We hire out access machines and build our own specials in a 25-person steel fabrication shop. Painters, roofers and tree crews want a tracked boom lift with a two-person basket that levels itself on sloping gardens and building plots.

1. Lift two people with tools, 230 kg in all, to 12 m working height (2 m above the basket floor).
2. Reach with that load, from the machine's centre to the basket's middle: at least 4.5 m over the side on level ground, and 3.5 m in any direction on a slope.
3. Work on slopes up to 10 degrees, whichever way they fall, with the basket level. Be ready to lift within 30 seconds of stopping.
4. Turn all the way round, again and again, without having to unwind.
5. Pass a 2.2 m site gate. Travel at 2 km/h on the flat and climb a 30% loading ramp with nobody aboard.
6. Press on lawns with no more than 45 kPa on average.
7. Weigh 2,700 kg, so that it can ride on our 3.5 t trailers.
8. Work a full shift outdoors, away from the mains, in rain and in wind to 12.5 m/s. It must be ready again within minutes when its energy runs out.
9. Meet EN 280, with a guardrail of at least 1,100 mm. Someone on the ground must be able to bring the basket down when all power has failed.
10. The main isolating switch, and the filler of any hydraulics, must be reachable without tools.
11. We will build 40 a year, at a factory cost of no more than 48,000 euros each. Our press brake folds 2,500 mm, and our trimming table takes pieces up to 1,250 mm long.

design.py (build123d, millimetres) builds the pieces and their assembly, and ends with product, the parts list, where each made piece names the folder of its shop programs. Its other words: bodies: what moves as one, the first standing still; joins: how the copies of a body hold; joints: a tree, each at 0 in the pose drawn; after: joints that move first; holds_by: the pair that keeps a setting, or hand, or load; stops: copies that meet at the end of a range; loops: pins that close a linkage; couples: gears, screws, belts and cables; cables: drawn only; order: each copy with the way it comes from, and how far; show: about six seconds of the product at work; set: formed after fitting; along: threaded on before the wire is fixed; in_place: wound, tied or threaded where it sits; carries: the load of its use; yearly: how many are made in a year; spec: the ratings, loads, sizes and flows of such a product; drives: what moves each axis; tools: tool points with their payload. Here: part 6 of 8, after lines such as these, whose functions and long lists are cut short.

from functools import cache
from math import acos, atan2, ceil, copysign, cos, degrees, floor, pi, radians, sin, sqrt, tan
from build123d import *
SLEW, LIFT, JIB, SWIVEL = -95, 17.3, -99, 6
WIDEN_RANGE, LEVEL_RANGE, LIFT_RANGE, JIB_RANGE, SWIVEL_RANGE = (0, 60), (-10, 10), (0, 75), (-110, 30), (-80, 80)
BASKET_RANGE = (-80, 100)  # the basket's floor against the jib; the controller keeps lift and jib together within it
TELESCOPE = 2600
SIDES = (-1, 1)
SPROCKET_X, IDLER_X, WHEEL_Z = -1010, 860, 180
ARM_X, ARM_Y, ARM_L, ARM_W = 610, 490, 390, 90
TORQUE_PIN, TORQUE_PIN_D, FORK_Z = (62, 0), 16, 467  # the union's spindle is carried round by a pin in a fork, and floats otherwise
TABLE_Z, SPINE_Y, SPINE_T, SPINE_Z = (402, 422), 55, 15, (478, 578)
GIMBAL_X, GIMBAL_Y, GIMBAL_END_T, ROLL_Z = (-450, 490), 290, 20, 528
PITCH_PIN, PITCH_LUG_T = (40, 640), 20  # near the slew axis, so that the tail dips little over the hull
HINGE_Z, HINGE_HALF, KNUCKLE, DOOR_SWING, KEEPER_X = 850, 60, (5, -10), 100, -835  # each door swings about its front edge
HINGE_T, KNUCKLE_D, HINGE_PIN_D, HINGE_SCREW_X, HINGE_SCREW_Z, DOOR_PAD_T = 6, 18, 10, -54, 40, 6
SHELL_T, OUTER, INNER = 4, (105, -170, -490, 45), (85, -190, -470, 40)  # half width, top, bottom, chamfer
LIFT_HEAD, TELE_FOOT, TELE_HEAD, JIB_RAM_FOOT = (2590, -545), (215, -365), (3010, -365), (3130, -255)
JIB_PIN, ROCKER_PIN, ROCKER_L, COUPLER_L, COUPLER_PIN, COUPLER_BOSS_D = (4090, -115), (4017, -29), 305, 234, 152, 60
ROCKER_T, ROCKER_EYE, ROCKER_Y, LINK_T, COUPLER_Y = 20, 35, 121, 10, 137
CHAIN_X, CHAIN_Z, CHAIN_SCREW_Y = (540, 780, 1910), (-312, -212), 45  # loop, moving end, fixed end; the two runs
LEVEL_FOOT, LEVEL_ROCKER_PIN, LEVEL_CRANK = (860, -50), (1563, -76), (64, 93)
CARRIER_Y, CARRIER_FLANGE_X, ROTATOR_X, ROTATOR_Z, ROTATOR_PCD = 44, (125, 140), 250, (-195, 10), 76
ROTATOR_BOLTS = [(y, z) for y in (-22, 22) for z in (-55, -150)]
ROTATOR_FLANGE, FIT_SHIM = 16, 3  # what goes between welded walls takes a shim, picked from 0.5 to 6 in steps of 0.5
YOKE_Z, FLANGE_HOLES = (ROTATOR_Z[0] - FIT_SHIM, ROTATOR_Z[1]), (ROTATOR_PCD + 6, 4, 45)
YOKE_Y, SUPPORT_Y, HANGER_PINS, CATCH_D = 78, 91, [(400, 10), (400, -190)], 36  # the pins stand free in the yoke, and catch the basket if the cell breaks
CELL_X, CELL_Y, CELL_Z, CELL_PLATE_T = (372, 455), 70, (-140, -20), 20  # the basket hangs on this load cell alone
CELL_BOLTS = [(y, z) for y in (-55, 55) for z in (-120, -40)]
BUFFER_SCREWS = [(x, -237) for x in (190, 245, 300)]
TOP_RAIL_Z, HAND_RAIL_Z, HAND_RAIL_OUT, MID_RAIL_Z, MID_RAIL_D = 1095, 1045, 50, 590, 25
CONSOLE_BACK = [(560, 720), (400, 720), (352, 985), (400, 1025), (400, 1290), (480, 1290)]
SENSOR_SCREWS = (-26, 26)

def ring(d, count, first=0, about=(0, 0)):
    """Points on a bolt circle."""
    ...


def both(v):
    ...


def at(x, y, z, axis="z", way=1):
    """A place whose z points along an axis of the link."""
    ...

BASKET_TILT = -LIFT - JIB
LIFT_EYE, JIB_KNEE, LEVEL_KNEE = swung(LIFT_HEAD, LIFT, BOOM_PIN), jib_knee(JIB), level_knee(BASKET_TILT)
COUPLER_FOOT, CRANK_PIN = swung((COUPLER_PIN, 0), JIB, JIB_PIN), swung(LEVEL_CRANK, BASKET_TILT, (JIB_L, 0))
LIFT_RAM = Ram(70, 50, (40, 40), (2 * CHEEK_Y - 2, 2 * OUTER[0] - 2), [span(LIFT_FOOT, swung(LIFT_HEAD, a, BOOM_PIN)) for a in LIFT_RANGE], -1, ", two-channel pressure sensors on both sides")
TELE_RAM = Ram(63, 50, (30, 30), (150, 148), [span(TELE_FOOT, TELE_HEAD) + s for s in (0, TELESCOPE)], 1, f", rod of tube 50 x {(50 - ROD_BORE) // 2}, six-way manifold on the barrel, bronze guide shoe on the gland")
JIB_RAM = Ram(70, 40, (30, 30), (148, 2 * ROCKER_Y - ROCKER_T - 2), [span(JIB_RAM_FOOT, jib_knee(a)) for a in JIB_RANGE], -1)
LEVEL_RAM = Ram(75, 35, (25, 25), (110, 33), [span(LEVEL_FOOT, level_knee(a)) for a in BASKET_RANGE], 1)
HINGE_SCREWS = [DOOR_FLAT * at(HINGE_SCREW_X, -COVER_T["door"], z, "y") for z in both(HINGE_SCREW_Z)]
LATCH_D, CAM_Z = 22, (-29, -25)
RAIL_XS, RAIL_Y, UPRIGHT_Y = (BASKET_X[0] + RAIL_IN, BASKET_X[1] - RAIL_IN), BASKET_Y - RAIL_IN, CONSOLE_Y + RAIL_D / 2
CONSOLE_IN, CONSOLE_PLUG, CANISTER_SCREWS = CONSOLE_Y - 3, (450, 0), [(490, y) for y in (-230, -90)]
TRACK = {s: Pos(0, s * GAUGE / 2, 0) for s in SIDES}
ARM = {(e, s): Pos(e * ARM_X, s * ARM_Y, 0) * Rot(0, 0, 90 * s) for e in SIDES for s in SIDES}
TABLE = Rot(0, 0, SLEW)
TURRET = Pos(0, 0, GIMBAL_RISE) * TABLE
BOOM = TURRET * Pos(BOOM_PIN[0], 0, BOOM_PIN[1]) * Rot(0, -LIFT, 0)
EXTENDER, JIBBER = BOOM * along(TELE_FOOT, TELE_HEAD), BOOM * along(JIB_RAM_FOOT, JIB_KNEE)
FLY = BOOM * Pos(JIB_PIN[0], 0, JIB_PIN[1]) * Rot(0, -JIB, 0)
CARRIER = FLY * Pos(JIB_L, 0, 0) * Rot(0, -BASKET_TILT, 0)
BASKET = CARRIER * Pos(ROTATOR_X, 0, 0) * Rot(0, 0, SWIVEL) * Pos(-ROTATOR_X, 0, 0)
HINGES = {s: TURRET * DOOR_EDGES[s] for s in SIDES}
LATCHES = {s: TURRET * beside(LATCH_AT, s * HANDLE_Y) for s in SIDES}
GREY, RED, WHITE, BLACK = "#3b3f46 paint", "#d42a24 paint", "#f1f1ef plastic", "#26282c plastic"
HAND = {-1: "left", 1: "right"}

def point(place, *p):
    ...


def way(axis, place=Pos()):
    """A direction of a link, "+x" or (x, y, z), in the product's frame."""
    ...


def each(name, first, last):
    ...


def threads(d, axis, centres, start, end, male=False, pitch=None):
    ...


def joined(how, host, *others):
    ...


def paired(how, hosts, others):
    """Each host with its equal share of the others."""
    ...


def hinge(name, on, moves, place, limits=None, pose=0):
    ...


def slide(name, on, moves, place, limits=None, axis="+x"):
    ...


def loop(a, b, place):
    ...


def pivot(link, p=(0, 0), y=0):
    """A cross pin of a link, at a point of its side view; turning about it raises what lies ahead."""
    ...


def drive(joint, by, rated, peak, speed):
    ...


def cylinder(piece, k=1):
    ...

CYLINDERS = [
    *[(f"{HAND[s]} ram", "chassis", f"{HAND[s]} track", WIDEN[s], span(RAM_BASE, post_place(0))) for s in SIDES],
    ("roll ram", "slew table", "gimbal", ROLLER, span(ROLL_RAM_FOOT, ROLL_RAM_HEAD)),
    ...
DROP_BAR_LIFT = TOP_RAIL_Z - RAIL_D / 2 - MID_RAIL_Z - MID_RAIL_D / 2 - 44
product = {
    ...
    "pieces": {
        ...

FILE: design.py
        "Drain plug": {"bought": "magnetic drain plug DIN 908 M16 x 1.5 with sealing ring", "material": "steel", "finish": "zinc steel", "grams": 28, "threads": threads(16, "z", [(0, 0)], 0, -12, True, 1.5)},
        "Suction union": {"bought": "stud union M16 x 1.5 with sealing ring and strainer, for a 12 hose", "material": "steel", "finish": "zinc steel", "grams": 45, "threads": threads(16, "z", [(0, 0)], 0, -12, True, 1.5)},
        "Level gauge": {"bought": "oil level gauge, 127 centres, with marks for full and least and NBR seals", "material": "clear polyamide", "finish": "clear", "grams": 80},
        "Gauge bolt": {"bought": "hollow bolt M10 x 25 with sealing ring, for a level gauge", "material": "steel", "finish": "zinc steel", "grams": 24, "threads": threads(10, "z", [(0, 0)], -12, -25, True)},
        "Battery": {"bought": "starter battery 12 V 45 Ah, case L1 207 x 175 x 190, in its hold-down tray, with isolator and 80 A fuse", "material": "PP", "finish": "black plastic", "grams": 13000},
        "Valve bank": {"bought": "proportional valve bank, 12 sections, 6 of them with hand levers, 12 V, 210 bar, with relief and dump valve, and a hand pump port behind their check valve", "material": "steel", "finish": "zinc steel", "grams": 32000},
        "Hand pump": {"bought": "hydraulic hand pump 12 cm3 with lever, for rescue lowering", "material": "steel", "finish": RED, "grams": 3300},
        "Controller": {"bought": "mobile safety controller 12 V, PL d, IP67 with sealed plugs, CAN, 32 inputs, 32 fused outputs of 3 A, relays for starter, fan and lamps, 40 A stop contactor", "material": "aluminium", "finish": "black paint", "grams": 1400},
        "Cap screw M6x12": {"bought": "ISO4762 M6x12"},
        "Inclinometer": {"bought": "two-channel CAN inclinometer 12 V, IP67, M12 plug", "material": "PBT", "finish": "black plastic", "grams": 120},
        "Board post": {"bought": "STANDOFF M3x12"},
        "Stop body": {"bought": "emergency stop button 22 mm, 40 mm head, twist release, 2 NC", "material": "pa6", "finish": "yellow plastic", "grams": 14, "threads": threads(22, "z", [(0, 0)], -13, -0.5, True, 1.5)},
        "Stop head": {"bought": "emergency stop button 22 mm, 40 mm head, twist release, 2 NC", "material": "pa6", "finish": "red plastic", "grams": 14},
        "Stop nut": {"bought": "emergency stop button 22 mm, 40 mm head, twist release, 2 NC", "material": "pa6", "finish": "grey plastic", "grams": 4, "threads": threads(22, "z", [(0, 0)], -8, -2, pitch=1.5)},
        "Stop contacts": {"bought": "emergency stop button 22 mm, 40 mm head, twist release, 2 NC", "material": "pa6", "finish": "grey plastic", "grams": 28},
        "Toggle": {"bought": "sealed toggle switch 12 V 10 A, 12 mm bush", "material": "brass", "finish": "nickel", "grams": 25, "threads": threads(12, "z", [(0, 0)], -2, 10, True, 0.75)},
        "Toggle nut": {"bought": "panel nut M12 x 0.75", "material": "brass", "finish": "nickel", "grams": 2, "threads": threads(12, "z", [(0, 0)], 0, 3, pitch=0.75)},
        "Cap screw M3x6": {"bought": "ISO4762 M3x6"},
        "Work lamp": {"bought": "LED work lamp 12 V 12 W, IP67, M8 stud, sealed plug", "material": "aluminium", "finish": "black paint", "grams": 260, "threads": threads(8, "z", [(0, 0)], 0, -22, True)},
        "Lamp lens": {"bought": "LED work lamp 12 V 12 W, IP67, M8 stud, sealed plug", "material": "PC", "finish": "white plastic", "grams": 20},
        "Lock nut M8": {"bought": "ISO7040 M8"},
        "Bolt M10x20": {"bought": "ISO4017 M10x20"},
        "Pad insert": {"bought": "flanged knurled brass insert M6 x 10, pressed in from the far side", "material": "brass", "finish": "brass", "grams": 4, "threads": threads(6, "z", [(0, 0)], 0, -10)},
        "Pad sleeve": {"bought": "flanged steel compression limiter for M6, 9 x 4.7, flange 14", "material": "steel", "finish": "zinc steel", "grams": 2},
        "Bolt M6x20": {"bought": "ISO4017 M6x20"},
        "Bolt M6x16": {"bought": "ISO4017 M6x16"},
        "Chain end": {"bought": "energy chain 74 x 18, bend radius 50, 1.8 m, harnessed with six thermoplastic hoses 9.5 (least radius 30) and a chain cable 8 (least radius 40)", "material": "PA6", "finish": "black plastic", "grams": 400, "threads": threads(6, "z", [(CHAIN_X[1] - 35, y) for y in both(CHAIN_SCREW_Y)], INNER[1] - SHELL_T, CHAIN_Z[1] - 12)},
        "Button screw M6x16": {"bought": "ISO7380 M6x16"},
        "Telescope ram barrel": {"bought": TELE_RAM.name(), "material": "steel", "finish": GREY, "grams": 33000, "threads": threads(6, "z", [(CHAIN_X[2] - 35 - TELE_FOOT[0], y) for y in both(CHAIN_SCREW_Y)], CHAIN_Z[0] - 12 - TELE_FOOT[1], CHAIN_Z[0] - 28 - TELE_FOOT[1]) + threads(8, "x", [(0, 0)], -29, -15)},
        "Telescope ram rod": {"bought": TELE_RAM.name(), "material": "steel", "finish": "chrome", "grams": 27000, "threads": threads(8, "z", [(TELE_RAM.closed, 0)], -29, -15)},
        "Energy chain": {"bought": "energy chain 74 x 18, bend radius 50, 1.8 m, harnessed with six thermoplastic hoses 9.5 (least radius 30) and a chain cable 8 (least radius 40)", "material": "PA6", "finish": "black plastic", "grams": 2200},
        "Jib ram barrel": {"bought": JIB_RAM.name(), "material": "steel", "finish": GREY, "grams": 10000},
        "Jib ram rod": {"bought": JIB_RAM.name(), "material": "steel", "finish": "chrome", "grams": 7500},
        "Set screw": {"bought": "ISO4026 M8x12"},
        "Length sensor": {"bought": "redundant draw-wire sensor 3 m, 12 V, CAN", "material": "aluminium", "finish": "black paint", "grams": 450, "threads": threads(6, "z", [(x, 0) for x in SENSOR_SCREWS], 0, 8)},
        "Lift ram barrel": {"bought": LIFT_RAM.name(), "material": "steel", "finish": GREY, "grams": 27000},
        "Lift ram rod": {"bought": LIFT_RAM.name(), "material": "steel", "finish": "chrome", "grams": 28000},
        "Bush 30x30": {"bought": "wrapped composite bush 30 x 34 x 30", "material": "mild steel strip with sintered bronze and PTFE lining", "finish": "tin-plated steel", "grams": 45},
        "Rotator body": {"bought": "helical rotary actuator 180 degrees, 900 N m driving at 210 bar, 2400 N m holding, sealed, with holding valves", "material": "steel", "finish": "black paint", "grams": 10000, "threads": threads(12, "x", ROTATOR_BOLTS, CARRIER_FLANGE_X[1] - ROTATOR_X, CARRIER_FLANGE_X[1] - ROTATOR_X + 26)},
        "Rotator shaft": {"bought": "helical rotary actuator 180 degrees, 900 N m driving at 210 bar, 2400 N m holding, sealed, with holding valves", "material": "steel", "finish": "zinc steel", "grams": 5000, "threads": [t for z, w in zip(ROTATOR_Z, (ROTATOR_FLANGE, -ROTATOR_FLANGE)) for t in threads(10, "z", ring(*FLANGE_HOLES), z, z + w)]},
        "Cap screw M12x35": {"bought": "ISO4762 M12x35"},
        "Bush 25x25": {"bought": "wrapped composite bush 25 x 28 x 25", "material": "mild steel strip with sintered bronze and PTFE lining", "finish": "tin-plated steel", "grams": 31},
        "Bush 25x10": {"bought": "filament-wound bush 25 x 28 x 10, 140 MPa oscillating", "material": "glass-fibre epoxy with PTFE-fibre lining", "finish": "black plastic", "grams": 3},
        "Level ram barrel": {"bought": LEVEL_RAM.name(), "material": "steel", "finish": GREY, "grams": 8200},
        "Level ram rod": {"bought": LEVEL_RAM.name(), "material": "steel", "finish": "chrome", "grams": 4600},
        "Bush 30x20": {"bought": "filament-wound bush 30 x 34 x 20, 140 MPa oscillating", "material": "glass-fibre epoxy with PTFE-fibre lining", "finish": "black plastic", "grams": 8},
        "Bush 40x20": {"bought": "wrapped composite bush 40 x 44 x 20, for greasing", "material": "mild steel strip with sintered bronze and pocketed acetal lining", "finish": "tin-plated steel", "grams": 39},
        "Jib grommet": {"bought": "open EPDM grommet for a 44 hole in 4 mm plate, bore 24", "material": "rubber", "finish": "black rubber", "grams": 12},
        "Cable clamp": {"bought": "pipe clamp DIN 3015-1, group 3, for 22, with cover plate", "material": "PP", "finish": "black plastic", "grams": 55},
        "Cap screw M6x45": {"bought": "ISO4762 M6x45"},
        "Buffer": {"bought": "rubber buffer 190 x 190 x 77 on a steel channel", "material": "rubber on steel", "finish": "black rubber", "grams": 4200, "threads": [t for s in SIDES for t in threads(8, "y", BUFFER_SCREWS, s * YOKE_Y, s * (YOKE_Y - 12))]},
        "Bolt M8x20": {"bought": "ISO4017 M8x20"},
        "Load cell": {"bought": "moment-compensated basket load cell 1000 kg, 3 kN m, two channels, 12 V, CAN, IP67", "material": "alloy steel", "finish": "zinc steel", "grams": 8400, "threads": [t for x, w in zip(CELL_X, (26, -26)) for t in threads(12, "x", CELL_BOLTS, x, x + w)]},
        "Bolt M10x100": {"bought": "ISO4017 M10x100"},
        "Lock nut M10": {"bought": "ISO7040 M10"},
        "Console plug": {"bought": "keyed circular connector, 31 poles, IP67, M32 bush", "material": "PA6", "finish": "black plastic", "grams": 120, "threads": threads(32, "z", [(0, 0)], -14, 0, True, 1.5)},
        "Panel nut": {"bought": "panel nut M32 x 1.5", "material": "brass", "finish": "nickel", "grams": 22, "threads": threads(32, "z", [(0, 0)], 0, 6, pitch=1.5)},
        "Canister": {"bought": "weatherproof manual canister 66 x 235", "material": "PP", "finish": "black plastic", "grams": 250, "threads": threads(6, "z", CANISTER_SCREWS, CONSOLE_BACK[0][1], 702)},
        "Bolt M8x45": {"bought": "ISO4017 M8x45"},
        "Joystick": {"bought": "two-axis Hall joystick 5 V with enable trigger, M32 bush", "material": "PA6", "finish": "black plastic", "grams": 280, "threads": threads(32, "z", [(0, 0)], -20, 0, True, 1.5)},
        "Display": {"bought": "CAN display 4.3 inch 12 V, M32 bush", "material": "PC", "finish": "black plastic", "grams": 300, "threads": threads(32, "z", [(0, 0)], -20, 0, True, 1.5)},
        "Button screw M6x10": {"bought": "ISO7380 M6x10"},
        "Button screw M6x12": {"bought": "ISO7380 M6x12"},
        "Bolt M12x30": {"bought": "ISO4017 M12x30"},
        "Cover screw": {"bought": "stainless button-head cover screw M6 x 14 with captive washer 18 x 1.6", "material": "stainless steel", "finish": "stainless steel", "grams": 6, "threads": threads(6, "z", [(0, 0)], -12.4, 0, True)},
        "Filler cap": {"bought": "screw filler cap 80 mm with gasket and breather valve, M36 x 3", "material": "PA6", "finish": "#2f7fc1 plastic", "grams": 60, "threads": threads(36, "z", [(0, 0)], 0, 20, pitch=3)},
        "Pressure cap": {"bought": "coolant pressure cap 80 mm, 0.9 bar, with vacuum valve, M36 x 3", "material": "PA66-GF30", "finish": "#2f7fc1 plastic", "grams": 90, "threads": threads(36, "z", [(0, 0)], 0, 20, pitch=3)},
        "Overflow bottle": {"bought": "coolant overflow bottle 1 l with level marks, dip tube and vented cap", "material": "PP", "finish": "white plastic", "grams": 550},
        "Hinge leaf": {"bought": "heavy weld-on steel hinge 120 x 6, pin 10, with 100 degree stop, stepped flap tapped M6", "material": "steel", "finish": GREY, "grams": 430},
        "Hinge flap": {"bought": "heavy weld-on steel hinge 120 x 6, pin 10, with 100 degree stop, stepped flap tapped M6", "material": "steel", "finish": GREY, "grams": 560, "threads": [{"male": False, "d": 6, "pitch": 1, "from": point(p, 0, 0, -DOOR_PAD_T), "to": point(p, 0, 0, -DOOR_PAD_T - HINGE_T)} for p in HINGE_SCREWS]},
        "Latch body": {"bought": "lockable quarter-turn latch with L handle and detent, 22 mm barrel, cam 45", "material": "zinc", "finish": "black paint", "grams": 60, "threads": threads(LATCH_D, "z", [(0, 0)], CAM_Z[1] + 0.2, 0, True, 1.5)},
        "Latch handle": {"bought": "lockable quarter-turn latch with L handle and detent, 22 mm barrel, cam 45", "material": "PA6", "finish": "black plastic", "grams": 70},
        "Latch cam": {"bought": "lockable quarter-turn latch with L handle and detent, 22 mm barrel, cam 45", "material": "steel", "finish": "zinc steel", "grams": 28},
        "Barrel nut": {"bought": "panel nut M22 x 1.5", "material": "brass", "finish": "nickel", "grams": 10, "threads": threads(22, "z", [(0, 0)], 0, 5, pitch=1.5)},
        "Key switch": {"bought": "sealed key switch 22 mm, off - ground - basket, key comes out in each, 12 V 5 A", "material": "zinc", "finish": "chrome", "grams": 70, "threads": threads(22, "z", [(0, 0)], -14, 0, True, 1.5)},
        "Sounder": {"bought": "sealed panel sounder 22 mm, 12 V 30 mA, 95 dB", "material": "PA6", "finish": "black plastic", "grams": 25, "threads": threads(22, "z", [(0, 0)], -14, 0, True, 1.5)},
        "Bolt M16x50": {"bought": "ISO4017 M16x50"},
        "Bolt M8x40": {"bought": "ISO4017 M8x40"},
        "Bolt M12x40": {"bought": "ISO4017 M12x40"},
        "Button screw M8x10": {"bought": "ISO7380 M8x10"},
        "Bolt M16x140": {"bought": "ISO4017 M16x140"},
        "Cap screw M6x35": {"bought": "ISO4762 M6x35"},
        "Cap screw M6x16": {"bought": "ISO4762 M6x16"},
        "Cap screw M6x10": {"bought": "ISO4762 M6x10"},
        "Cap screw M6x20": {"bought": "ISO4762 M6x20"},
    },
    "bodies": {
        "chassis": ["Belly plate-1", "Dowel-1", "Dowel-2", "Hull rib-1", "Hull rib-2", "Hull side-1", "Hull side-2", "Hull end-1", "Hull end-2",
            "Deck-1", *each("Hull ear", 1, 4), *each("Ram lug", 1, 4), "Tow eye-1", "Tow eye-2", "Slew housing-1", *each("Bolt M16x50", 1, 12),
            "Union body-1", *each("Bolt M8x40", 1, 4), "Belly pan-1", *each("Bolt M8x16", 1, 10), "Bolt M8x16-15", "Bolt M8x16-16", "Hatch cover-1",
            "Hatch cover-2", *each("Button screw M8x12", 1, 6), *each("Thrust washer", 1, 4), *each("Arm root pin", 1, 4), *each("Pin flag 40", 1, 4),
            "Clevis pin-1", "Clevis pin-2", "Pin flag 30-1", "Pin flag 30-2"],
        "slew table": ["Slew ring-1", "Slew table-1", "Spine web-1", "Spine web-2", *each("Spine plate", 1, 4), "Short boss-5", "Short boss-6",
            "Roll mast-1", "Roll mast-2", "Spine sole-1", *each("Bush 40x40", 17, 20), *each("Cap screw M16x45", 1, 12), "Union fork-1", "Dowel-3",
            "Dowel-4", "Grease nipple-9", "Grease nipple-10", "Roll pin-1", "Pin flag 30-3", "Bolt M8x16-27"],
        "union spindle": ["Union spindle-1"],
        "left front arm": ["Arm web-1", "Arm web-2", "Arm top-1", "Arm sole-1", *each("Arm cap", 1, 4), "Arm boss-1", "Short boss-1",
            "Grease nipple-1", "Grease nipple-2", *each("Bush 40x40", 1, 4)],
        "right front arm": ["Arm web-3", "Arm web-4", "Arm top-2", "Arm sole-2", *each("Arm cap", 5, 8), "Arm boss-2", "Short boss-2",
            "Grease nipple-3", "Grease nipple-4", *each("Bush 40x40", 5, 8)],
        "left rear arm": ["Arm web-5", "Arm web-6", "Arm top-3", "Arm sole-3", *each("Arm cap", 9, 12), "Arm boss-3", "Short boss-3",
            "Grease nipple-5", "Grease nipple-6", *each("Bush 40x40", 9, 12)],
        "right rear arm": ["Arm web-7", "Arm web-8", "Arm top-4", "Arm sole-4", *each("Arm cap", 13, 16), "Arm boss-4", "Short boss-4",
            "Grease nipple-7", "Grease nipple-8", *each("Bush 40x40", 13, 16)],
        "left track": ["Thrust washer-5", "Thrust washer-7", "Left track frame-1", "Right track frame-1", "Thrust plate-1", "Track bulkhead-1",
            "Lug bulkhead-1", "Track bulkhead-3", "Track saddle-1", *each("Idler rail", 1, 4), "Motor plate-1", *each("Guard post", 1, 3),
            "Belt skid-1", "Arm lug-1", "Arm lug-2", "Arm lug-5", "Arm lug-6", "Post lug-1", "Post lug-2", "Ram post-1", "Post stud-1", "Tensioner-1",
            "Bolt M12x25-1", "Bolt M12x25-2", *each("Bolt M12x25", 5, 18), *each("Roller shaft", 1, 7), *each("Roller", 1, 7), "Travel motor-1",
            *each("Bolt M12x40", 1, 6), "Motor guard-1", *each("Button screw M8x20", 1, 3), "Circlip 40-1", "Arm tip pin-1", "Arm tip pin-3",
            "Pin flag 40-5", "Pin flag 40-7", "Bolt M8x16-11", "Bolt M8x16-13", "Rubber track-1"],
        "right track": ["Thrust washer-6", "Thrust washer-8", "Left track frame-2", "Right track frame-2", "Thrust plate-2", "Track bulkhead-2",
            "Lug bulkhead-2", "Track bulkhead-4", "Track saddle-2", *each("Idler rail", 5, 8), "Motor plate-2", *each("Guard post", 4, 6),
            "Belt skid-2", "Arm lug-3", "Arm lug-4", "Arm lug-7", "Arm lug-8", "Post lug-3", "Post lug-4", "Ram post-2", "Post stud-2", "Tensioner-2",
            "Bolt M12x25-3", "Bolt M12x25-4", *each("Bolt M12x25", 19, 32), *each("Roller shaft", 8, 14), *each("Roller", 8, 14), "Travel motor-2",
            *each("Bolt M12x40", 7, 12), "Motor guard-2", *each("Button screw M8x20", 4, 6), "Circlip 40-2", "Arm tip pin-2", "Arm tip pin-4",
            "Pin flag 40-6", "Pin flag 40-8", "Bolt M8x16-12", "Bolt M8x16-14", "Rubber track-2"],
        "left idler": ["Idler-1"],
        "right idler": ["Idler-2"],
        "left sprocket": ["Travel hub-1", "Sprocket-1", *each("Cap screw M10x40", 1, 8)],
        "right sprocket": ["Travel hub-2", "Sprocket-2", *each("Cap screw M10x40", 9, 16)],
        "left ram": ["Widening ram barrel-1"],
        "right ram": ["Widening ram barrel-2"],
        "left ram rod": ["Widening ram rod-1"],
        "right ram rod": ["Widening ram rod-2"],
        "gimbal": ["Gimbal side-1", "Gimbal side-2", "Gimbal end-1", "Gimbal end-2", "Pitch lug-1", "Pitch lug-2", *each("Pitch ram lug", 1, 4),
            "Roll ear-1", "Roll ear-2", *each("Guard tab", 1, 4), "Gimbal guard-1", "Gimbal guard-2", *each("Bolt M8x16", 17, 26),
            *each("Bolt M8x16", 28, 31), "Gimbal pin-1", "Gimbal pin-2", *each("Pin flag 40", 9, 11), "Bridge pin-1", *each("Pin flag 30", 4, 6),
            "Clevis pin-3", "Clevis pin-4", "Pitch pin-1", "Roll packer-1", "Roll packer-2", "Roll bridge-1", "Roll bridge-2"],
        "roll ram": ["Roll ram barrel-1"],
        "roll ram rod": ["Roll ram rod-1"],
        "right pitch ram": ["Pitch ram barrel-1"],
        "left pitch ram": ["Pitch ram barrel-2"],
        "right pitch ram rod": ["Pitch ram rod-1"],
        "left pitch ram rod": ["Pitch ram rod-2"],
        "turret": ["Engine tray-1", "Back web-1", "Hose bar-1", "Turret floor-1", "Cheek-1", "Cheek-2", "Front web-1", "Cheek ring-1", "Cheek ring-2",
            "Head board-1", "Cheek flange-1", "Cheek flange-2", *each("Cheek gusset", 1, 4), "Pitch boss-1", "Grease nipple-11",
            *each("Ram gusset", 1, 4), *each("Ram cheek", 1, 4), "Eye seat-1", "Eye seat-2", "Side shelf-1", "Side shelf-2", "Nose-1", "Lamp seat-1",
            "Lamp seat-2", "Bumper-1", "Bumper-2", "Bay front-1", "Bay front-2", "Bay wall-1", "Bay wall-2", *each("Hood bar", 1, 3), "Tail strip-1",
            *each("Roof tab", 1, 4), *each("Upper vent post", 1, 4), *each("Lower vent post", 1, 4), "Door keeper-1", "Door keeper-2", "Hinge leaf-1",
            "Hinge leaf-2", *each("Button screw M8x10", 1, 8), "Bush 40x40-21", "Bush 40x40-22", *each("Counterweight", 1, 5), "Bolt M16x140-1",
            "Bolt M16x140-2", "Grommet-1", "Grommet-2", "Wall grommet-1", "Clevis pin-5", "Clevis pin-6", "Pin flag 30-7", "Pin flag 30-8", *each("Bolt M8x16", 32, 37),
            "Bolt M8x16-41", "Bolt M8x16-42", "Engine-1", "Pump-1", "Cap screw M10x30-1", "Cap screw M10x30-2", *each("Cap screw M10x25", 1, 16),
            "Cooler-1", "Cooler wall-1", "Fuel tank-1", "Filler neck-1", *each("Cap screw M6x14", 1, 4), "Oil tank lid-1", "Oil tank floor-1",
            "Oil tank side-1", "Oil port side-1", "Suction pipe-1", "Filter seat-1", *each("Cap screw M10x20", 1, 6), "Return filter-1", "Battery-1",
            "Valve bank-1", "Hand pump-1", "Controller-1", *each("Cap screw M6x12", 1, 8), "Inclinometer-1", "Control box-1", "Box end-1",
            "Box end-2", "Box flange-1", "Box gasket-1", "Console plug-1", "Panel nut-1", "Key switch-1", "Sounder-1", "Barrel nut-1", "Barrel nut-2",
            *each("Board post", 1, 4), "Stop body-1", "Stop head-1", "Stop nut-1", "Stop contacts-1", *each("Toggle", 1, 12),
            *each("Toggle nut", 1, 12), "Node board-1", *each("Cap screw M3x6", 1, 4), *each("Work lamp", 1, 6), *each("Lamp lens", 1, 6),
            *each("Lock nut M8", 1, 4), "Cradle arm-1", "Cradle arm-2", "Cradle bar-1", "Cradle bar-2", "Bolt M10x20-1", "Bolt M10x20-2",
            "Turret pin-1", "Turret pin-2", "Pin flag 40-12", "Pin flag 40-13", "Nose lid-1", *each("Thumb screw", 1, 4), "Lifting eye-3",
            "Lifting eye-4", *each("Bolt M12x30", 1, 6), "Rear cover-1", *each("Cover screw", 1, 10), "Filler cap-1", "Pressure cap-1", "Left skirt-1",
            "Right skirt-1", "Left quarter-1", "Right quarter-1", "Upper grille-1", "Upper grille-2", *each("Button screw M6x16", 3, 10),
            "Lower grille-1", "Lower grille-2", "Tail pipe-1", "Wall shim-1", "Wall shim-2", "Overflow bottle-1", "Oil baffle-1", "Port boss-1",
            "Port boss-2", "Drain plug-1", "Suction union-1", "Gauge pad-1", "Level gauge-1", "Gauge bolt-1", "Gauge bolt-2", "Cover seat-1",
            "Tank gasket-1", "Tank cover-1", *each("Cap screw M6x16", 9, 16)],
        "right door": ["Hinge flap-1", "Right door-1", "Root plate-1", "Right door tube-1", "Door pad-1", "End pad-1", "Button screw M6x12-19",
            "Button screw M6x12-20", "Latch body-1", "Barrel nut-3"],
        "left door": ["Hinge flap-2", "Left door-1", "Root plate-2", "Left door tube-1", "Door pad-2", "End pad-2", "Button screw M6x12-21",
            "Button screw M6x12-22", "Latch body-2", "Barrel nut-4"],
        "boom": ["Boom shell-1", "Boom shell-2", "Left mouth shell-1", "Right mouth shell-1", "Mouth rib-1", "Mouth rib-2", "Mouth cap-1",
            "Mouth saddle-1", *each("Mouth collar", 1, 3), "Mouth strip-1", "Mouth strip-2", "Brow strip-1", *each("Button screw M6x10", 1, 10), "Lug bridge-1", "Foot bar-1",
            "Lift lug-1", "Lift lug-2", "Foot plate-1", "Foot plate-2", "Foot ring-1", "Foot ring-2", "Foot boss-1", "Grease nipple-12",
            "Bush 40x40-23", "Bush 40x40-24", *each("Pad shim", 1, 8), *each("Wear pad", 1, 8), *each("Pad insert", 1, 16), *each("Bolt M6x20", 1, 8),
            *each("Bolt M6x16", 1, 8), "Telescope ram barrel-1", "Energy chain-1", "Cap screw M6x35-1", "Cap screw M6x35-2", "Telescope pin-1",
            "Pin flag 30-11", "Bolt M8x16-40", "Bolt M8x16-43", "Set screw-2", "Lifting eye-1", "Lifting eye-2", *each("Bolt M12x25", 33, 38),
            "Inclinometer-2", "Cap screw M6x14-5", "Cap screw M6x14-6", "Length sensor-1", "Cap screw M6x20-1", "Cap screw M6x20-2", "Lift pin-1",
            "Pin flag 40-14"],
        "inner boom": ["Left inner shell-1", "Right inner shell-1", "Pad backer-1", "Head tray-1", "Sole strip-1", "Head side-1", "Head side-2",
            "Head top-1", "Head nose-1", "Head nose-2", "Guide rail-1", "Guide rail-2", "Wire lug-1", "Rocker stud-1", "Rocker stud-2", "Head cover-1",
            *each("Button screw M6x12", 1, 4), *each("Button screw M8x10", 9, 24), "Hose keeper-1", "Chain end-1", "Button screw M6x16-1", "Button screw M6x16-2",
            "Telescope ram rod-1", "Head pin-1", "Head pin-2", "Pin flag 30-9", "Pin flag 30-10", "Bolt M8x16-38", "Bolt M8x16-39", "Bolt M8x16-49",
            "Set screw-1", *each("Pad shim", 9, 16), *each("Rear pad", 1, 8), *each("Pad sleeve", 1, 16), *each("Cap screw M6x16", 1, 8),
            *each("Cap screw M6x10", 1, 8), "Jib pin-1", "Pin flag 40-16", "Circlip 40-3", "Circlip 40-4"],
        "jib ram": ["Jib ram barrel-1"],
        "jib ram rod": ["Jib ram rod-1"],
        "lift ram": ["Lift ram barrel-1"],
        "lift ram rod": ["Lift ram rod-1"],
        "jib": ["Jib belly-1", "Left jib back-1", "Right jib back-1", "Jib ring-1", "Jib ring-2", "Jib head plate-1", "Jib head plate-2",
            "Jib foot plate-1", "Jib foot plate-2", *each("Cover block", 1, 4), "Cable cover-1", *each("Button screw M6x12", 5, 8),
            *each("Button screw M8x10", 25, 28), "Jib grommet-1", "Grease nipple-13", "Jib boss-1", "Coupler boss-1", "Bush 40x40-25",
            "Bush 40x40-26", "Bush 30x30-1", "Bush 30x30-2", "Level ram pin-1", "Pin flag 25-3", "Pin flag 25-4", *each("Bolt M8x16", 46, 48),
            "Inclinometer-3", "Cap screw M6x14-7", "Cap screw M6x14-8", "Rocker pin-1", "Gimbal pin-3", "Pin flag 40-15",
            "Head packer-1", "Head packer-2", "Foot packer-1", "Foot packer-2", "Jib strap-1", "Jib tie-1", "Sensor seat-1", "Cable clamp-1",
            "Cap screw M6x45-1", "Cap screw M6x45-2"],
        "carrier": ["Carrier flange-1", "Carrier side-1", "Carrier side-2", "Carrier boss-1", "Grease nipple-14", "Bush 40x40-27", "Bush 40x40-28",
            "Rotator body-1", *each("Cap screw M12x35", 1, 4), "Crank pin-1", "Pin flag 25-1", "Bolt M8x16-44"],
        "basket": ["Rotator shaft-1", "Yoke side-1", "Yoke side-2", "Yoke plate-1", "Yoke plate-2", "Rotator shim-1", *each("Cap screw M10x30", 3, 10), "Buffer-1",
            *each("Bolt M8x20", 1, 6), *each("Button screw M8x10", 29, 34), "Support plate-1", "Support plate-2", "Cross beam-1", "Cross beam-2", *each("Beam sleeve", 1, 4),
            "Lamp bracket-1", "Keel-1", "Tool socket-1", "Tool socket-2", "Hanger pin-1", "Hanger pin-2", "Pin flag 30-14", "Pin flag 30-15",
            "Bolt M8x16-52", "Bolt M8x16-53", "Yoke front-1", "Support back-1", "Load cell-1", *each("Bolt M12x40", 13, 20), "Work lamp-7",
            "Lamp lens-7", *each("Lock nut M8", 5, 9), "Inclinometer-4", *each("Cap screw M6x14", 9, 12), "Basket floor-1", "Long sill-1",
            "Long sill-2", *each("Sill sleeve", 1, 4), "Joist-1", "Joist-2", "Short sill-1", "Short sill-2", *each("Corner post", 1, 4),
            "Gate upright-1", "Gate upright-2", "Console upright-1", "Console upright-2", "Side rail-1", "Side rail-2", "Gate rail-1", "Gate rail-2",
            "Console rail-1", "Console rail-2", "Knee rail-1", "Console beam-1", "Console beam-2", *each("Post cap", 1, 4), "Top rail-1",
            *each("Rail lug", 1, 6), "Hand rail-1", "Rail cap-1", "Rail cap-2", "Anchor pad-1", "Anchor pad-2", "Anchor eye-1", "Anchor eye-2",
            "Side toe board-1", "Side toe board-2", "Inner toe board-1", "Entry toe board-1", *each("Rivet", 1, 16), *each("Bolt M10x100", 1, 4),
            *each("Lock nut M10", 1, 4), "Console back-1", "Console side-1", "Console side-2", "Console front-1", "Desk frame-1", "Desk gasket-1",
            "Console plug-2", *each("Panel nut", 2, 5), "Canister-1", *each("Bolt M8x45", 1, 4), "Desk-1", *each("Board post", 5, 8), "Stop body-2",
            "Stop head-2", "Stop nut-2", "Stop contacts-2", *each("Toggle", 13, 16), *each("Toggle nut", 13, 16), "Node board-2",
            *each("Cap screw M3x6", 5, 8), "Joystick-1", "Joystick-2", "Display-1", *each("Button screw M6x12", 9, 18)],
        "level coupler": ["Crank boss-1", "Level coupler-1", "Level coupler-2", "Bush 25x25-1", "Bush 25x25-2", "Bush 25x10-1", "Bush 25x10-2"],
        "level ram": ["Level ram barrel-1"],
        "level ram rod": ["Level ram rod-1"],
        "level rocker": ["Rocker boss-1", "Level rocker-1", "Level rocker-2", "Bush 25x25-3", "Bush 25x25-4", "Knee pin-1", "Pin flag 25-2",
            "Bolt M8x16-45"],
        "right jib rocker": ["Jib rocker-1", "Bush 40x20-1", "Bush 30x20-1", "Grease nipple-15"],
        "left jib rocker": ["Jib rocker-2", "Bush 40x20-2", "Bush 30x20-2", "Grease nipple-16"],
        "jib coupler": ["Jib coupler-1", "Jib coupler-2", "Link pin-1", "Link pin-2", "Circlip 30-1", "Circlip 30-2", "Pin flag 30-12",
            "Pin flag 30-13", "Bolt M8x16-50", "Bolt M8x16-51"],
        "drop bar": ["Drop bar-1", "Drop sleeve-1", "Drop sleeve-2"],
        "right latch": ["Latch handle-1", "Latch cam-1"],
        "left latch": ["Latch handle-2", "Latch cam-2"],
    },
    "joins": [
        *joined("weld", "Belly plate-1", "Hull end-1", "Hull end-2", "Hull rib-1", "Hull rib-2", "Hull side-1", "Hull side-2"),
        *joined("weld", "Hull rib-1", "Deck-1", "Hull side-1", "Hull side-2"),
        *joined("weld", "Hull rib-2", "Deck-1", "Hull side-1", "Hull side-2"),
        *joined("weld", "Hull side-1", "Deck-1", "Hull ear-1", "Hull ear-3", "Hull end-1", "Hull end-2", "Ram lug-1", "Ram lug-2"),
        *joined("weld", "Hull side-2", "Deck-1", "Hull ear-2", "Hull ear-4", "Hull end-1", "Hull end-2", "Ram lug-3", "Ram lug-4"),
        *joined("weld", "Hull end-1", "Deck-1", "Hull ear-1", "Hull ear-2", "Tow eye-2"),
        *joined("weld", "Hull end-2", "Deck-1", "Hull ear-3", "Hull ear-4", "Tow eye-1"),
        *joined("weld", "Deck-1", "Tow eye-1", "Tow eye-2"),
        *joined("weld", "Arm web-1", "Arm boss-1", *each("Arm cap", 1, 4), "Arm sole-1", "Arm top-1", "Short boss-1"),
        *joined("weld", "Arm web-2", "Arm boss-1", *each("Arm cap", 1, 4), "Arm sole-1", "Arm top-1", "Short boss-1"),
        *joined("weld", "Arm web-3", "Arm boss-2", *each("Arm cap", 5, 8), "Arm sole-2", "Arm top-2", "Short boss-2"),
        *joined("weld", "Arm web-4", "Arm boss-2", *each("Arm cap", 5, 8), "Arm sole-2", "Arm top-2", "Short boss-2"),
        *joined("weld", "Arm web-5", "Arm boss-3", *each("Arm cap", 9, 12), "Arm sole-3", "Arm top-3", "Short boss-3"),
        *joined("weld", "Arm web-6", "Arm boss-3", *each("Arm cap", 9, 12), "Arm sole-3", "Arm top-3", "Short boss-3"),
        *joined("weld", "Arm web-7", "Arm boss-4", *each("Arm cap", 13, 16), "Arm sole-4", "Arm top-4", "Short boss-4"),
        *joined("weld", "Arm web-8", "Arm boss-4", *each("Arm cap", 13, 16), "Arm sole-4", "Arm top-4", "Short boss-4"),
        *joined("weld", "Arm cap-1", "Arm boss-1"),
        *joined("weld", "Arm cap-2", "Arm boss-1"),
        *joined("weld", "Arm cap-3", "Short boss-1"),
        *joined("weld", "Arm cap-4", "Short boss-1"),
        *joined("weld", "Arm cap-5", "Arm boss-2"),
        *joined("weld", "Arm cap-6", "Arm boss-2"),
        *joined("weld", "Arm cap-7", "Short boss-2"),
        *joined("weld", "Arm cap-8", "Short boss-2"),
        *joined("weld", "Arm cap-9", "Arm boss-3"),
        *joined("weld", "Arm cap-10", "Arm boss-3"),
        *joined("weld", "Arm cap-11", "Short boss-3"),
        *joined("weld", "Arm cap-12", "Short boss-3"),
        *joined("weld", "Arm cap-13", "Arm boss-4"),
        *joined("weld", "Arm cap-14", "Arm boss-4"),
        *joined("weld", "Arm cap-15", "Short boss-4"),
        *joined("weld", "Arm cap-16", "Short boss-4"),
        *joined("weld", "Left track frame-1", "Belt skid-1", "Idler rail-1", "Idler rail-2", "Right track frame-1", "Thrust plate-1",
            "Track bulkhead-1", "Lug bulkhead-1", "Track bulkhead-3", "Track saddle-1"),
        *joined("weld", "Left track frame-2", "Arm lug-3", "Arm lug-4", "Arm lug-7", "Arm lug-8", "Belt skid-2", "Idler rail-5", "Idler rail-6",
            "Motor plate-2", "Post lug-3", "Post lug-4", "Right track frame-2", "Thrust plate-2", "Track bulkhead-2", "Lug bulkhead-2",
            "Track bulkhead-4", "Track saddle-2"),
        *joined("weld", "Right track frame-1", "Arm lug-1", "Arm lug-2", "Arm lug-5", "Arm lug-6", "Belt skid-1", "Idler rail-3", "Idler rail-4",
            "Motor plate-1", "Post lug-1", "Post lug-2", "Thrust plate-1", "Track bulkhead-1", "Lug bulkhead-1", "Track bulkhead-3",
            "Track saddle-1"),
        *joined("weld", "Right track frame-2", "Belt skid-2", "Idler rail-7", "Idler rail-8", "Thrust plate-2", "Track bulkhead-2",
            "Lug bulkhead-2", "Track bulkhead-4", "Track saddle-2"),
        *joined("weld", "Track bulkhead-1", "Motor plate-1"),
        *joined("weld", "Track bulkhead-2", "Motor plate-2"),
        *paired("weld", ["Lug bulkhead-1", "Lug bulkhead-2", "Track saddle-1", "Track saddle-2"], ["Arm lug-1", "Arm lug-3", "Arm lug-5", "Arm lug-7"]),
        *joined("weld", "Motor plate-1", *each("Guard post", 1, 3)),
        *joined("weld", "Motor plate-2", *each("Guard post", 4, 6)),
        *joined("weld", "Post lug-1", "Ram post-1"),
        *joined("weld", "Post lug-2", "Ram post-1"),
        *joined("weld", "Post lug-3", "Ram post-2"),
        *joined("weld", "Post lug-4", "Ram post-2"),
        *joined("weld", "Slew table-1", "Spine web-1", "Spine web-2"),
        *joined("weld", "Spine web-1", "Roll mast-1", "Roll mast-2", *each("Spine plate", 1, 4), "Spine sole-1"),
        *joined("weld", "Spine web-2", "Roll mast-1", "Roll mast-2", *each("Spine plate", 1, 4), "Spine sole-1"),

        *joined("weld", "Spine plate-1", "Short boss-5"),
        *joined("weld", "Spine plate-2", "Short boss-5"),
        *joined("weld", "Spine plate-3", "Short boss-6", "Spine sole-1"),
        *joined("weld", "Spine plate-4", "Short boss-6"),
        *joined("weld", "Roll mast-2", "Spine sole-1"),
        *joined("weld", "Union fork-1", "Spine web-1", "Spine web-2"),
        *joined("weld", "Gimbal side-1", "Gimbal end-1", "Gimbal end-2", "Guard tab-1", "Guard tab-2", "Pitch lug-1"),
        *joined("weld", "Gimbal side-2", "Gimbal end-1", "Gimbal end-2", "Guard tab-3", "Guard tab-4", "Pitch lug-2", "Roll ear-1", "Roll ear-2"),
        *joined("weld", "Gimbal end-1", *each("Pitch ram lug", 1, 4)),
        *[join for k in (1, 2) for join in joined("weld", f"Roll packer-{k}", f"Roll ear-{k}", f"Roll bridge-{k}", "Gimbal side-2")],
        *joined("weld", "Roll bridge-1", "Gimbal side-1", "Gimbal side-2", "Pitch lug-1", "Pitch lug-2"),
        *joined("weld", "Roll bridge-2", "Gimbal side-1", "Gimbal side-2"),
        *joined("weld", "Engine tray-1", "Back web-1", "Bay wall-1", "Bay wall-2", "Bumper-1", "Cheek-1", "Cheek-2", "Door keeper-1",
            "Door keeper-2"),
        *joined("weld", "Back web-1", "Cheek-1", "Cheek-2", "Turret floor-1"),
        *joined("weld", "Turret floor-1", "Cheek-1", "Cheek-2", "Nose-1"),
        *joined("weld", "Cheek-1", "Bay front-1", "Cheek flange-1", "Cheek gusset-1", "Cheek gusset-2", "Cheek ring-1", "Eye seat-1", "Front web-1",
            "Head board-1", "Pitch boss-1", "Ram gusset-1", "Ram gusset-2", "Side shelf-1"),
        *joined("weld", "Cheek-2", "Bay front-2", "Cheek flange-2", "Cheek gusset-3", "Cheek gusset-4", "Cheek ring-2", "Eye seat-2", "Front web-1",
            "Head board-1", "Pitch boss-1", "Ram gusset-3", "Ram gusset-4", "Side shelf-2"),
        *joined("weld", "Cheek flange-1", "Cheek gusset-1", "Cheek gusset-2"),
        *joined("weld", "Cheek flange-2", "Cheek gusset-3", "Cheek gusset-4"),
        *joined("weld", "Ram gusset-1", "Ram cheek-1", "Ram cheek-3"),
        *joined("weld", "Ram gusset-2", "Ram cheek-1", "Ram cheek-3"),
        *joined("weld", "Ram gusset-3", "Ram cheek-2", "Ram cheek-4"),
        *joined("weld", "Ram gusset-4", "Ram cheek-2", "Ram cheek-4"),
        *joined("weld", "Nose-1", "Lamp seat-1", "Lamp seat-2"),
        *joined("weld", "Bumper-1", "Bumper-2"),
        *joined("weld", "Tail strip-1", "Bumper-2", "Tail pipe-1"),
        *joined("weld", "Bay front-1", "Bay wall-1"),
        *joined("weld", "Bay front-2", "Bay wall-2"),
        *joined("weld", "Bay wall-1", "Hinge leaf-1", *each("Hood bar", 1, 3), "Lower vent post-1", "Lower vent post-2", "Roof tab-1", "Roof tab-2",
            "Upper vent post-1", "Upper vent post-2"),
        *joined("weld", "Bay wall-2", "Hinge leaf-2", *each("Hood bar", 1, 3), "Lower vent post-3", "Lower vent post-4", "Roof tab-3", "Roof tab-4",
            "Upper vent post-3", "Upper vent post-4"),
        *joined("weld", "Oil tank lid-1", "Filter seat-1", "Cover seat-1", "Port boss-2", "Oil port side-1", "Oil tank side-1"),
        *joined("weld", "Oil tank floor-1", "Oil port side-1", "Oil tank lid-1", "Oil tank side-1", "Oil baffle-1", "Port boss-1"),
        *joined("weld", "Oil tank side-1", "Oil baffle-1", "Gauge pad-1"),
        *joined("weld", "Control box-1", "Box end-1", "Box end-2", "Box flange-1"),
        *joined("weld", "Box flange-1", "Box end-1", "Box end-2"),
        *joined("weld", "Oil port side-1", "Suction pipe-1"),
        *[join for k, side in enumerate(("Right", "Left"), 1) for how, host in (("weld", f"{side} door tube-1"), ("glue", f"{side} door-1"))
          for join in joined(how, host, f"Root plate-{k}", f"Door pad-{k}", f"End pad-{k}")],
        *joined("weld", "Cradle arm-1", "Cradle bar-1", "Cradle bar-2"),
        *joined("weld", "Cradle arm-2", "Cradle bar-1", "Cradle bar-2"),
        *joined("weld", "Hose bar-1", "Cheek-1", "Cheek-2"),
        *joined("weld", "Foot bar-1", "Foot plate-1", "Foot plate-2"),
        *joined("weld", "Hose keeper-1", "Head side-1", "Head side-2"),
        *joined("weld", "Boom shell-1", "Boom shell-2", "Foot plate-2", "Left mouth shell-1", "Lift lug-2", "Mouth cap-1"),
        *joined("weld", "Boom shell-2", "Foot plate-1", "Lift lug-1", "Mouth cap-1", "Right mouth shell-1"),
        *joined("weld", "Left mouth shell-1", "Lift lug-2", "Mouth cap-1", "Mouth rib-2", "Mouth saddle-1", "Right mouth shell-1"),
        *joined("weld", "Right mouth shell-1", "Lift lug-1", "Mouth cap-1", "Mouth rib-1", "Mouth saddle-1"),
        *joined("weld", "Mouth saddle-1", *each("Mouth collar", 1, 3)),
        *joined("weld", "Lug bridge-1", "Lift lug-1", "Lift lug-2"),
        *joined("weld", "Foot plate-1", "Foot boss-1", "Foot ring-1"),
        *joined("weld", "Foot plate-2", "Foot boss-1", "Foot ring-2"),
        *joined("weld", "Left inner shell-1", "Head side-2", "Head top-1", "Head tray-1", "Pad backer-1", "Right inner shell-1", "Sole strip-1"),
        *joined("weld", "Right inner shell-1", "Head side-1", "Head top-1", "Head tray-1", "Pad backer-1", "Sole strip-1", "Wire lug-1"),
        *joined("weld", "Head tray-1", "Head side-1", "Head side-2", "Sole strip-1"),
        *joined("weld", "Guide rail-1", "Right inner shell-1", "Head tray-1"),
        *joined("weld", "Guide rail-2", "Left inner shell-1", "Head tray-1"),
        *joined("weld", "Head side-1", "Head top-1", "Head nose-1", "Rocker stud-1"),
        *joined("weld", "Head side-2", "Head top-1", "Head nose-2", "Rocker stud-2"),
        *joined("weld", "Jib belly-1", "Jib ring-1", "Jib ring-2", "Left jib back-1", "Right jib back-1"),
        *joined("weld", "Left jib back-1", "Cover block-3", "Cover block-4", "Jib foot plate-2", "Jib head plate-2", "Right jib back-1", "Sensor seat-1"),
        *joined("weld", "Right jib back-1", "Cover block-1", "Cover block-2", "Jib foot plate-1", "Jib head plate-1"),
        *[join for k, back in enumerate(("Right jib back-1", "Left jib back-1"), 1) for end in ("head", "foot")
          for join in joined("weld", f"{end.title()} packer-{k}", "Jib belly-1", back, f"Jib {end} plate-{k}")],
        *joined("weld", "Jib strap-1", "Jib belly-1", "Jib head plate-1", "Jib head plate-2"),
        *joined("weld", "Jib tie-1", "Left jib back-1", "Right jib back-1", "Jib foot plate-1", "Jib foot plate-2"),
        *joined("weld", "Jib head plate-1", "Coupler boss-1", "Jib boss-1"),
        *joined("weld", "Jib head plate-2", "Coupler boss-1", "Jib boss-1"),
        *joined("weld", "Carrier flange-1", "Carrier side-1", "Carrier side-2"),
        *joined("weld", "Carrier side-1", "Carrier boss-1"),
        *joined("weld", "Carrier side-2", "Carrier boss-1"),
        *joined("weld", "Crank boss-1", "Level coupler-1", "Level coupler-2"),
        *joined("weld", "Rocker boss-1", "Level rocker-1", "Level rocker-2"),
        *joined("weld", "Yoke side-1", "Yoke front-1", "Yoke plate-1", "Yoke plate-2"),
        *joined("weld", "Yoke side-2", "Yoke front-1", "Yoke plate-1", "Yoke plate-2"),
        *joined("weld", "Yoke front-1", "Yoke plate-1", "Yoke plate-2"),
        *joined("weld", "Support plate-1", "Cross beam-1", "Cross beam-2", "Keel-1", "Lamp bracket-1", "Support back-1"),
        *joined("weld", "Support plate-2", "Cross beam-1", "Cross beam-2", "Keel-1", "Lamp bracket-1", "Support back-1"),
        *joined("weld", "Cross beam-1", "Beam sleeve-1", "Beam sleeve-2"),
        *joined("weld", "Cross beam-2", "Beam sleeve-3", "Beam sleeve-4", "Keel-1", "Tool socket-1", "Tool socket-2"),
        *joined("weld", "Basket floor-1", "Console upright-1", "Console upright-2", *each("Corner post", 1, 4), "Entry toe board-1", "Gate upright-1",
            "Gate upright-2", "Inner toe board-1", "Joist-1", "Joist-2", "Long sill-1", "Long sill-2", "Short sill-1", "Short sill-2",
            "Side toe board-1", "Side toe board-2", *each("Sill sleeve", 1, 4)),
        *joined("weld", "Long sill-1", "Corner post-1", "Corner post-4", "Inner toe board-1", "Joist-1", "Joist-2", "Sill sleeve-1", "Sill sleeve-2"),
        *joined("weld", "Long sill-2", "Corner post-2", "Corner post-3", "Entry toe board-1", "Joist-1", "Joist-2", "Sill sleeve-3", "Sill sleeve-4"),
        *joined("weld", "Short sill-1", "Corner post-1", "Corner post-2", "Side toe board-1"),
        *joined("weld", "Short sill-2", "Corner post-3", "Corner post-4", "Side toe board-2"),
        *joined("weld", "Corner post-1", "Anchor pad-1", "Console beam-1", "Console rail-1", "Post cap-1", "Rail lug-1", "Side rail-1"),
        *joined("weld", "Corner post-2", "Gate rail-1", "Post cap-2", "Rail lug-2", "Rail lug-4", "Side rail-1"),
        *joined("weld", "Corner post-3", "Gate rail-2", "Post cap-3", "Rail lug-3", "Rail lug-5", "Side rail-2"),
        *joined("weld", "Corner post-4", "Anchor pad-2", "Console beam-2", "Console rail-2", "Post cap-4", "Rail lug-6", "Side rail-2"),
        *paired("weld", ["Anchor pad-1", "Anchor pad-2"], ["Anchor eye-1", "Anchor eye-2"]),
        *paired("stake", each("Corner post", 1, 4), each("Rivet", 1, 16)),
        *joined("weld", "Gate upright-1", "Gate rail-1", "Top rail-1"),
        *joined("weld", "Gate upright-2", "Gate rail-2", "Top rail-1"),
        *joined("weld", "Console upright-1", "Console beam-1", "Console rail-1", "Knee rail-1", "Top rail-1"),
        *joined("weld", "Console upright-2", "Console beam-2", "Console rail-2", "Knee rail-1", "Top rail-1"),
        *joined("weld", "Drop bar-1", "Drop sleeve-1", "Drop sleeve-2"),
        *joined("weld", "Post cap-1", "Top rail-1"),
        *joined("weld", "Post cap-2", "Top rail-1"),
        *joined("weld", "Post cap-3", "Top rail-1"),
        *joined("weld", "Post cap-4", "Top rail-1"),
        *joined("weld", "Rail lug-1", "Hand rail-1"),
        *joined("weld", "Rail lug-2", "Hand rail-1"),
        *joined("weld", "Rail lug-3", "Hand rail-1"),
        *joined("weld", "Rail lug-4", "Hand rail-1"),
        *joined("weld", "Rail lug-5", "Hand rail-1"),
        *joined("weld", "Rail lug-6", "Hand rail-1"),
        *joined("weld", "Hand rail-1", "Rail cap-1", "Rail cap-2"),
        *joined("weld", "Console back-1", "Console front-1", "Console side-1", "Console side-2", "Desk frame-1"),
        *joined("weld", "Console front-1", "Console side-1", "Console side-2", "Desk frame-1"),
        *joined("weld", "Desk frame-1", "Console side-1", "Console side-2"),
        *paired("weld", each("Arm root pin", 1, 4), each("Pin flag 40", 1, 4)),
        *paired("weld", each("Arm tip pin", 1, 4), each("Pin flag 40", 5, 8)),
        *paired("weld", ["Clevis pin-1", "Clevis pin-2"], ["Pin flag 30-1", "Pin flag 30-2"]),
        *paired("weld", ["Gimbal pin-1", "Gimbal pin-2"], ["Pin flag 40-9", "Pin flag 40-10"]),
        *paired("weld", ["Roll pin-1"], ["Pin flag 30-3"]),
        *paired("weld", ["Bridge pin-1"], ["Pin flag 30-4"]),
        *paired("weld", ["Clevis pin-3", "Clevis pin-4"], ["Pin flag 30-5", "Pin flag 30-6"]),
        *paired("weld", ["Pitch pin-1"], ["Pin flag 40-11"]),
        *paired("weld", ["Clevis pin-5", "Clevis pin-6"], ["Pin flag 30-7", "Pin flag 30-8"]),
        *paired("weld", ["Head pin-1", "Head pin-2"], ["Pin flag 30-9", "Pin flag 30-10"]),
        *paired("weld", ["Telescope pin-1"], ["Pin flag 30-11"]),
        *paired("weld", ["Turret pin-1"], ["Pin flag 40-12"]),
        *paired("weld", ["Turret pin-2"], ["Pin flag 40-13"]),
        *paired("weld", ["Lift pin-1"], ["Pin flag 40-14"]),
        *paired("weld", ["Crank pin-1"], ["Pin flag 25-1"]),
        *paired("weld", ["Knee pin-1"], ["Pin flag 25-2"]),
        *paired("weld", ["Level ram pin-1"], ["Pin flag 25-3"]),
        *paired("weld", ["Rocker pin-1"], ["Pin flag 25-4"]),
        *paired("weld", ["Gimbal pin-3"], ["Pin flag 40-15"]),
        *paired("weld", ["Jib pin-1"], ["Pin flag 40-16"]),
        *paired("weld", ["Link pin-1", "Link pin-2"], ["Pin flag 30-12", "Pin flag 30-13"]),
        *paired("weld", ["Hanger pin-1", "Hanger pin-2"], ["Pin flag 30-14", "Pin flag 30-15"]),
        *joined("press", "Belly plate-1", "Dowel-1", "Dowel-2"),
        *joined("press", "Slew table-1", "Dowel-3", "Dowel-4"),
        *joined("press", "Arm boss-1", "Bush 40x40-1", "Bush 40x40-2"),
        *joined("press", "Short boss-1", "Bush 40x40-3", "Bush 40x40-4"),
        *joined("press", "Arm boss-2", "Bush 40x40-5", "Bush 40x40-6"),
        *joined("press", "Short boss-2", "Bush 40x40-7", "Bush 40x40-8"),
        *joined("press", "Arm boss-3", "Bush 40x40-9", "Bush 40x40-10"),
        *joined("press", "Short boss-3", "Bush 40x40-11", "Bush 40x40-12"),
        *joined("press", "Arm boss-4", "Bush 40x40-13", "Bush 40x40-14"),
        *joined("press", "Short boss-4", "Bush 40x40-15", "Bush 40x40-16"),
        *joined("press", "Ram post-1", "Post stud-1"),
        *joined("snap", "Post stud-1", "Circlip 40-1"),
        *joined("press", "Ram post-2", "Post stud-2"),
        *joined("snap", "Post stud-2", "Circlip 40-2"),
        *joined("press", "Short boss-5", "Bush 40x40-17", "Bush 40x40-18"),
        *joined("press", "Short boss-6", "Bush 40x40-19", "Bush 40x40-20"),
        *joined("press", "Pitch boss-1", "Bush 40x40-21", "Bush 40x40-22"),
        *joined("snap", "Cheek-1", "Grommet-1"),
        *joined("snap", "Cheek-2", "Grommet-2"),
        *joined("snap", "Bay wall-1", "Wall grommet-1"),
        *joined("press", "Control box-1", *each("Board post", 1, 4)),
        *joined("press", "Foot boss-1", "Bush 40x40-23", "Bush 40x40-24"),
        *paired("press", each("Wear pad", 1, 8), each("Pad insert", 1, 16)),
        *paired("press", each("Rear pad", 1, 8), each("Pad sleeve", 1, 16)),
        *paired("press", ["Head nose-1", "Head nose-2"], ["Rocker stud-1", "Rocker stud-2"]),
        *paired("snap", ["Link pin-1", "Link pin-2"], ["Circlip 30-1", "Circlip 30-2"]),
        *joined("snap", "Left jib back-1", "Jib grommet-1"),
        *joined("press", "Jib boss-1", "Bush 40x40-25", "Bush 40x40-26"),
        *joined("press", "Coupler boss-1", "Bush 30x30-1", "Bush 30x30-2"),
        *joined("press", "Carrier boss-1", "Bush 40x40-27", "Bush 40x40-28"),
        *joined("press", "Crank boss-1", "Bush 25x25-1", "Bush 25x25-2"),
        *joined("press", "Level coupler-1", "Bush 25x10-1"),
        *joined("press", "Level coupler-2", "Bush 25x10-2"),
        *joined("press", "Rocker boss-1", "Bush 25x25-3", "Bush 25x25-4"),
        *joined("press", "Jib rocker-1", "Bush 40x20-1", "Bush 30x20-1"),
        *joined("press", "Jib rocker-2", "Bush 40x20-2", "Bush 30x20-2"),
        *joined("snap", "Rocker stud-1", "Circlip 40-3"),
        *joined("snap", "Rocker stud-2", "Circlip 40-4"),
        *joined("press", "Desk-1", *each("Board post", 5, 8)),
    ],
    "joints": [
        *[joint for s in SIDES for joint in (
            hinge(f"{HAND[s]} width", "chassis", f"{HAND[s]} front arm", ARM[-1, s] * at(0, 0, 0, "z", -s), WIDEN_RANGE),
            hinge(f"{HAND[s]} rear arm pivot", "chassis", f"{HAND[s]} rear arm", ARM[1, s] * at(0, 0, 0, "z", -s)),
            hinge(f"{HAND[s]} king pin", f"{HAND[s]} front arm", f"{HAND[s]} track", ARM[-1, s] * Pos(ARM_L, 0, 0)),
            hinge(f"{HAND[s]} travel", f"{HAND[s]} track", f"{HAND[s]} sprocket", pivot(TRACK[s], (SPROCKET_X, WHEEL_Z))),
            hinge(f"{HAND[s]} idler", f"{HAND[s]} track", f"{HAND[s]} idler", pivot(TRACK[s], (IDLER_X, WHEEL_Z))),
        )],
        hinge("slew", "chassis", "slew table", Pos(0, 0, TABLE_Z[0])),  # endless, through the rotary union
        hinge("union", "chassis", "union spindle", Pos(0, 0, TABLE_Z[0])),
        hinge("roll levelling", "slew table", "gimbal", TURRET * at(0, 0, ROLL_Z, "x"), LEVEL_RANGE),
        hinge("pitch levelling", "gimbal", "turret", pivot(TURRET, PITCH_PIN), LEVEL_RANGE),
        hinge("lift", "turret", "boom", pivot(BOOM), LIFT_RANGE, LIFT),
        slide("telescope", "boom", "inner boom", EXTENDER, (0, TELESCOPE)),
        hinge("jib", "inner boom", "jib", pivot(FLY), JIB_RANGE, JIB),
        *[hinge(f"{HAND[-s]} jib rocker pivot", "inner boom", f"{HAND[-s]} jib rocker", pivot(BOOM, ROCKER_PIN, s * ROCKER_Y)) for s in SIDES],
        hinge("jib coupler pivot", "jib", "jib coupler", pivot(BOOM, COUPLER_FOOT)),
        hinge("basket levelling", "jib", "carrier", pivot(CARRIER), BASKET_RANGE, BASKET_TILT),
        hinge("level rocker pivot", "jib", "level rocker", pivot(FLY, LEVEL_ROCKER_PIN)),
        hinge("level coupler pivot", "carrier", "level coupler", pivot(FLY, CRANK_PIN)),
        hinge("basket rotation", "carrier", "basket", CARRIER * Pos(ROTATOR_X, 0, 0), SWIVEL_RANGE, SWIVEL),
        slide("drop bar", "basket", "drop bar", BASKET * Pos(RAIL_XS[1], 0, MID_RAIL_Z), (0, DROP_BAR_LIFT), "+z") | {"holds_by": "hand"},
        *[joint for k, s in enumerate(SIDES, 1) for joint in (
            hinge(f"{HAND[-s]} door hinge", "turret", f"{HAND[-s]} door", HINGES[s] * at(*KNUCKLE, 0, "z", -1), (0, DOOR_SWING)) | {"after": {f"{HAND[-s]} latch turn": 90}, "holds_by": "hand"},
            hinge(f"{HAND[-s]} latch turn", f"{HAND[-s]} door", f"{HAND[-s]} latch", LATCHES[s] * at(0, 0, 0, "z", s), (0, 90)) | {"holds_by": [f"Latch body-{k}", f"Latch handle-{k}"]},
        )],
        *[joint for name, foot, head, place, length in CYLINDERS for joint in (
            hinge(f"{name} foot", foot, name, pivot(place)),
            slide(f"{name} stroke", name, f"{name} rod", place),  # as far as its axis takes it
        )],
    ],
    "loops": [
        *[loop(f"{HAND[s]} rear arm", f"{HAND[s]} track", ARM[1, s] * Pos(ARM_L, 0, 0)) for s in SIDES],
        *[loop(f"{HAND[-s]} jib rocker", "jib coupler", pivot(BOOM, JIB_KNEE, s * ROCKER_Y)) for s in SIDES],
        loop("level rocker", "level coupler", pivot(FLY, LEVEL_KNEE)),
        loop("slew table", "union spindle", TABLE * Pos(*TORQUE_PIN, FORK_Z)) | {"type": "slot", "along": way("+x", TURRET)},
        *[loop(f"{name} rod", head, pivot(place, (length, 0))) for name, foot, head, place, length in CYLINDERS],
    ],
    "stops": [
        *[{"joint": "telescope", "at": end, "between": cylinder("Telescope ram")} for end in (0, TELESCOPE)],
        {"joint": "drop bar", "at": 0, "between": ["Drop sleeve-1", "Gate rail-1"]},
        {"joint": "drop bar", "at": DROP_BAR_LIFT, "between": ["Drop sleeve-1", "Top rail-1"]},
        *[stop for k, s in enumerate(SIDES, 1) for stop in (
            {"joint": f"{HAND[-s]} door hinge", "at": 0, "between": [f"{HAND[-s].title()} door-1", f"Door keeper-{k}"]},
            {"joint": f"{HAND[-s]} door hinge", "at": DOOR_SWING, "between": [f"Hinge flap-{k}", f"Hinge leaf-{k}"]},
            *({"joint": f"{HAND[-s]} latch turn", "at": end, "between": [f"Latch handle-{k}", f"Latch body-{k}"]} for end in (0, 90)),
        )],
    ],
    "couples": [{"follows": f"{HAND[s]} idler", "drive": f"{HAND[s]} travel", "between": [f"Idler-{k}", f"Sprocket-{k}"], "belt": f"Rubber track-{k}"} for k, s in enumerate(SIDES, 1)],
    # Rated at 175 bar, peak at the relief valve's 210; a cylinder counts with its shortest lever, and in its weaker direction unless
    # the load is always one way. What brakes a cylinder or the rotator is its holding valves
    "drives": [
        *[drive(f"{HAND[s]} travel", [f"Travel motor-{k}", f"Travel hub-{k}"], 1400, 1700, 130) for k, s in enumerate(SIDES, 1)],  # 1.25 km/h; twice that at half the torque
        *[drive(f"{HAND[s]} width", cylinder("Widening ram", k), 2600, 3100, 6) for k, s in enumerate(SIDES, 1)],  # while the tracks run
        drive("slew", ["Slew housing-1", "Slew ring-1"], 6000, 7200, 5),
        # the machine levels on slopes to 10 degrees, whichever way they fall: the controller reads the rams' stroke sensors and keeps
        # roll and pitch together within that cone, where the tail passes pins, hull and tracks by 25 or more at every slew angle
        drive("roll levelling", cylinder("Roll ram"), 11000, 13200, 2),
        drive("pitch levelling", cylinder("Pitch ram"), 39000, 47000, 2),  # both pitch rams on one valve, of which one is named
        drive("lift", cylinder("Lift ram"), 57000, 68000, 2.5),
        drive("telescope", cylinder("Telescope ram"), 20000, 23000, 110),  # its own relief opens at 75 bar; held at the gland, it buckles at four times that
        drive("jib", cylinder("Jib ram"), 10200, 12200, 7),
        # the controller stops lift and jib where their sum leaves -100 to +80 degrees, so the basket's ram never reaches an end before them
        drive("basket levelling", cylinder("Level ram"), 3400, 4100, 10),
        drive("basket rotation", ["Rotator body-1", "Rotator shaft-1"], 750, 900, 8),  # all stops when the basket is 5 degrees off level (EN 280); its load then asks 155
    ],
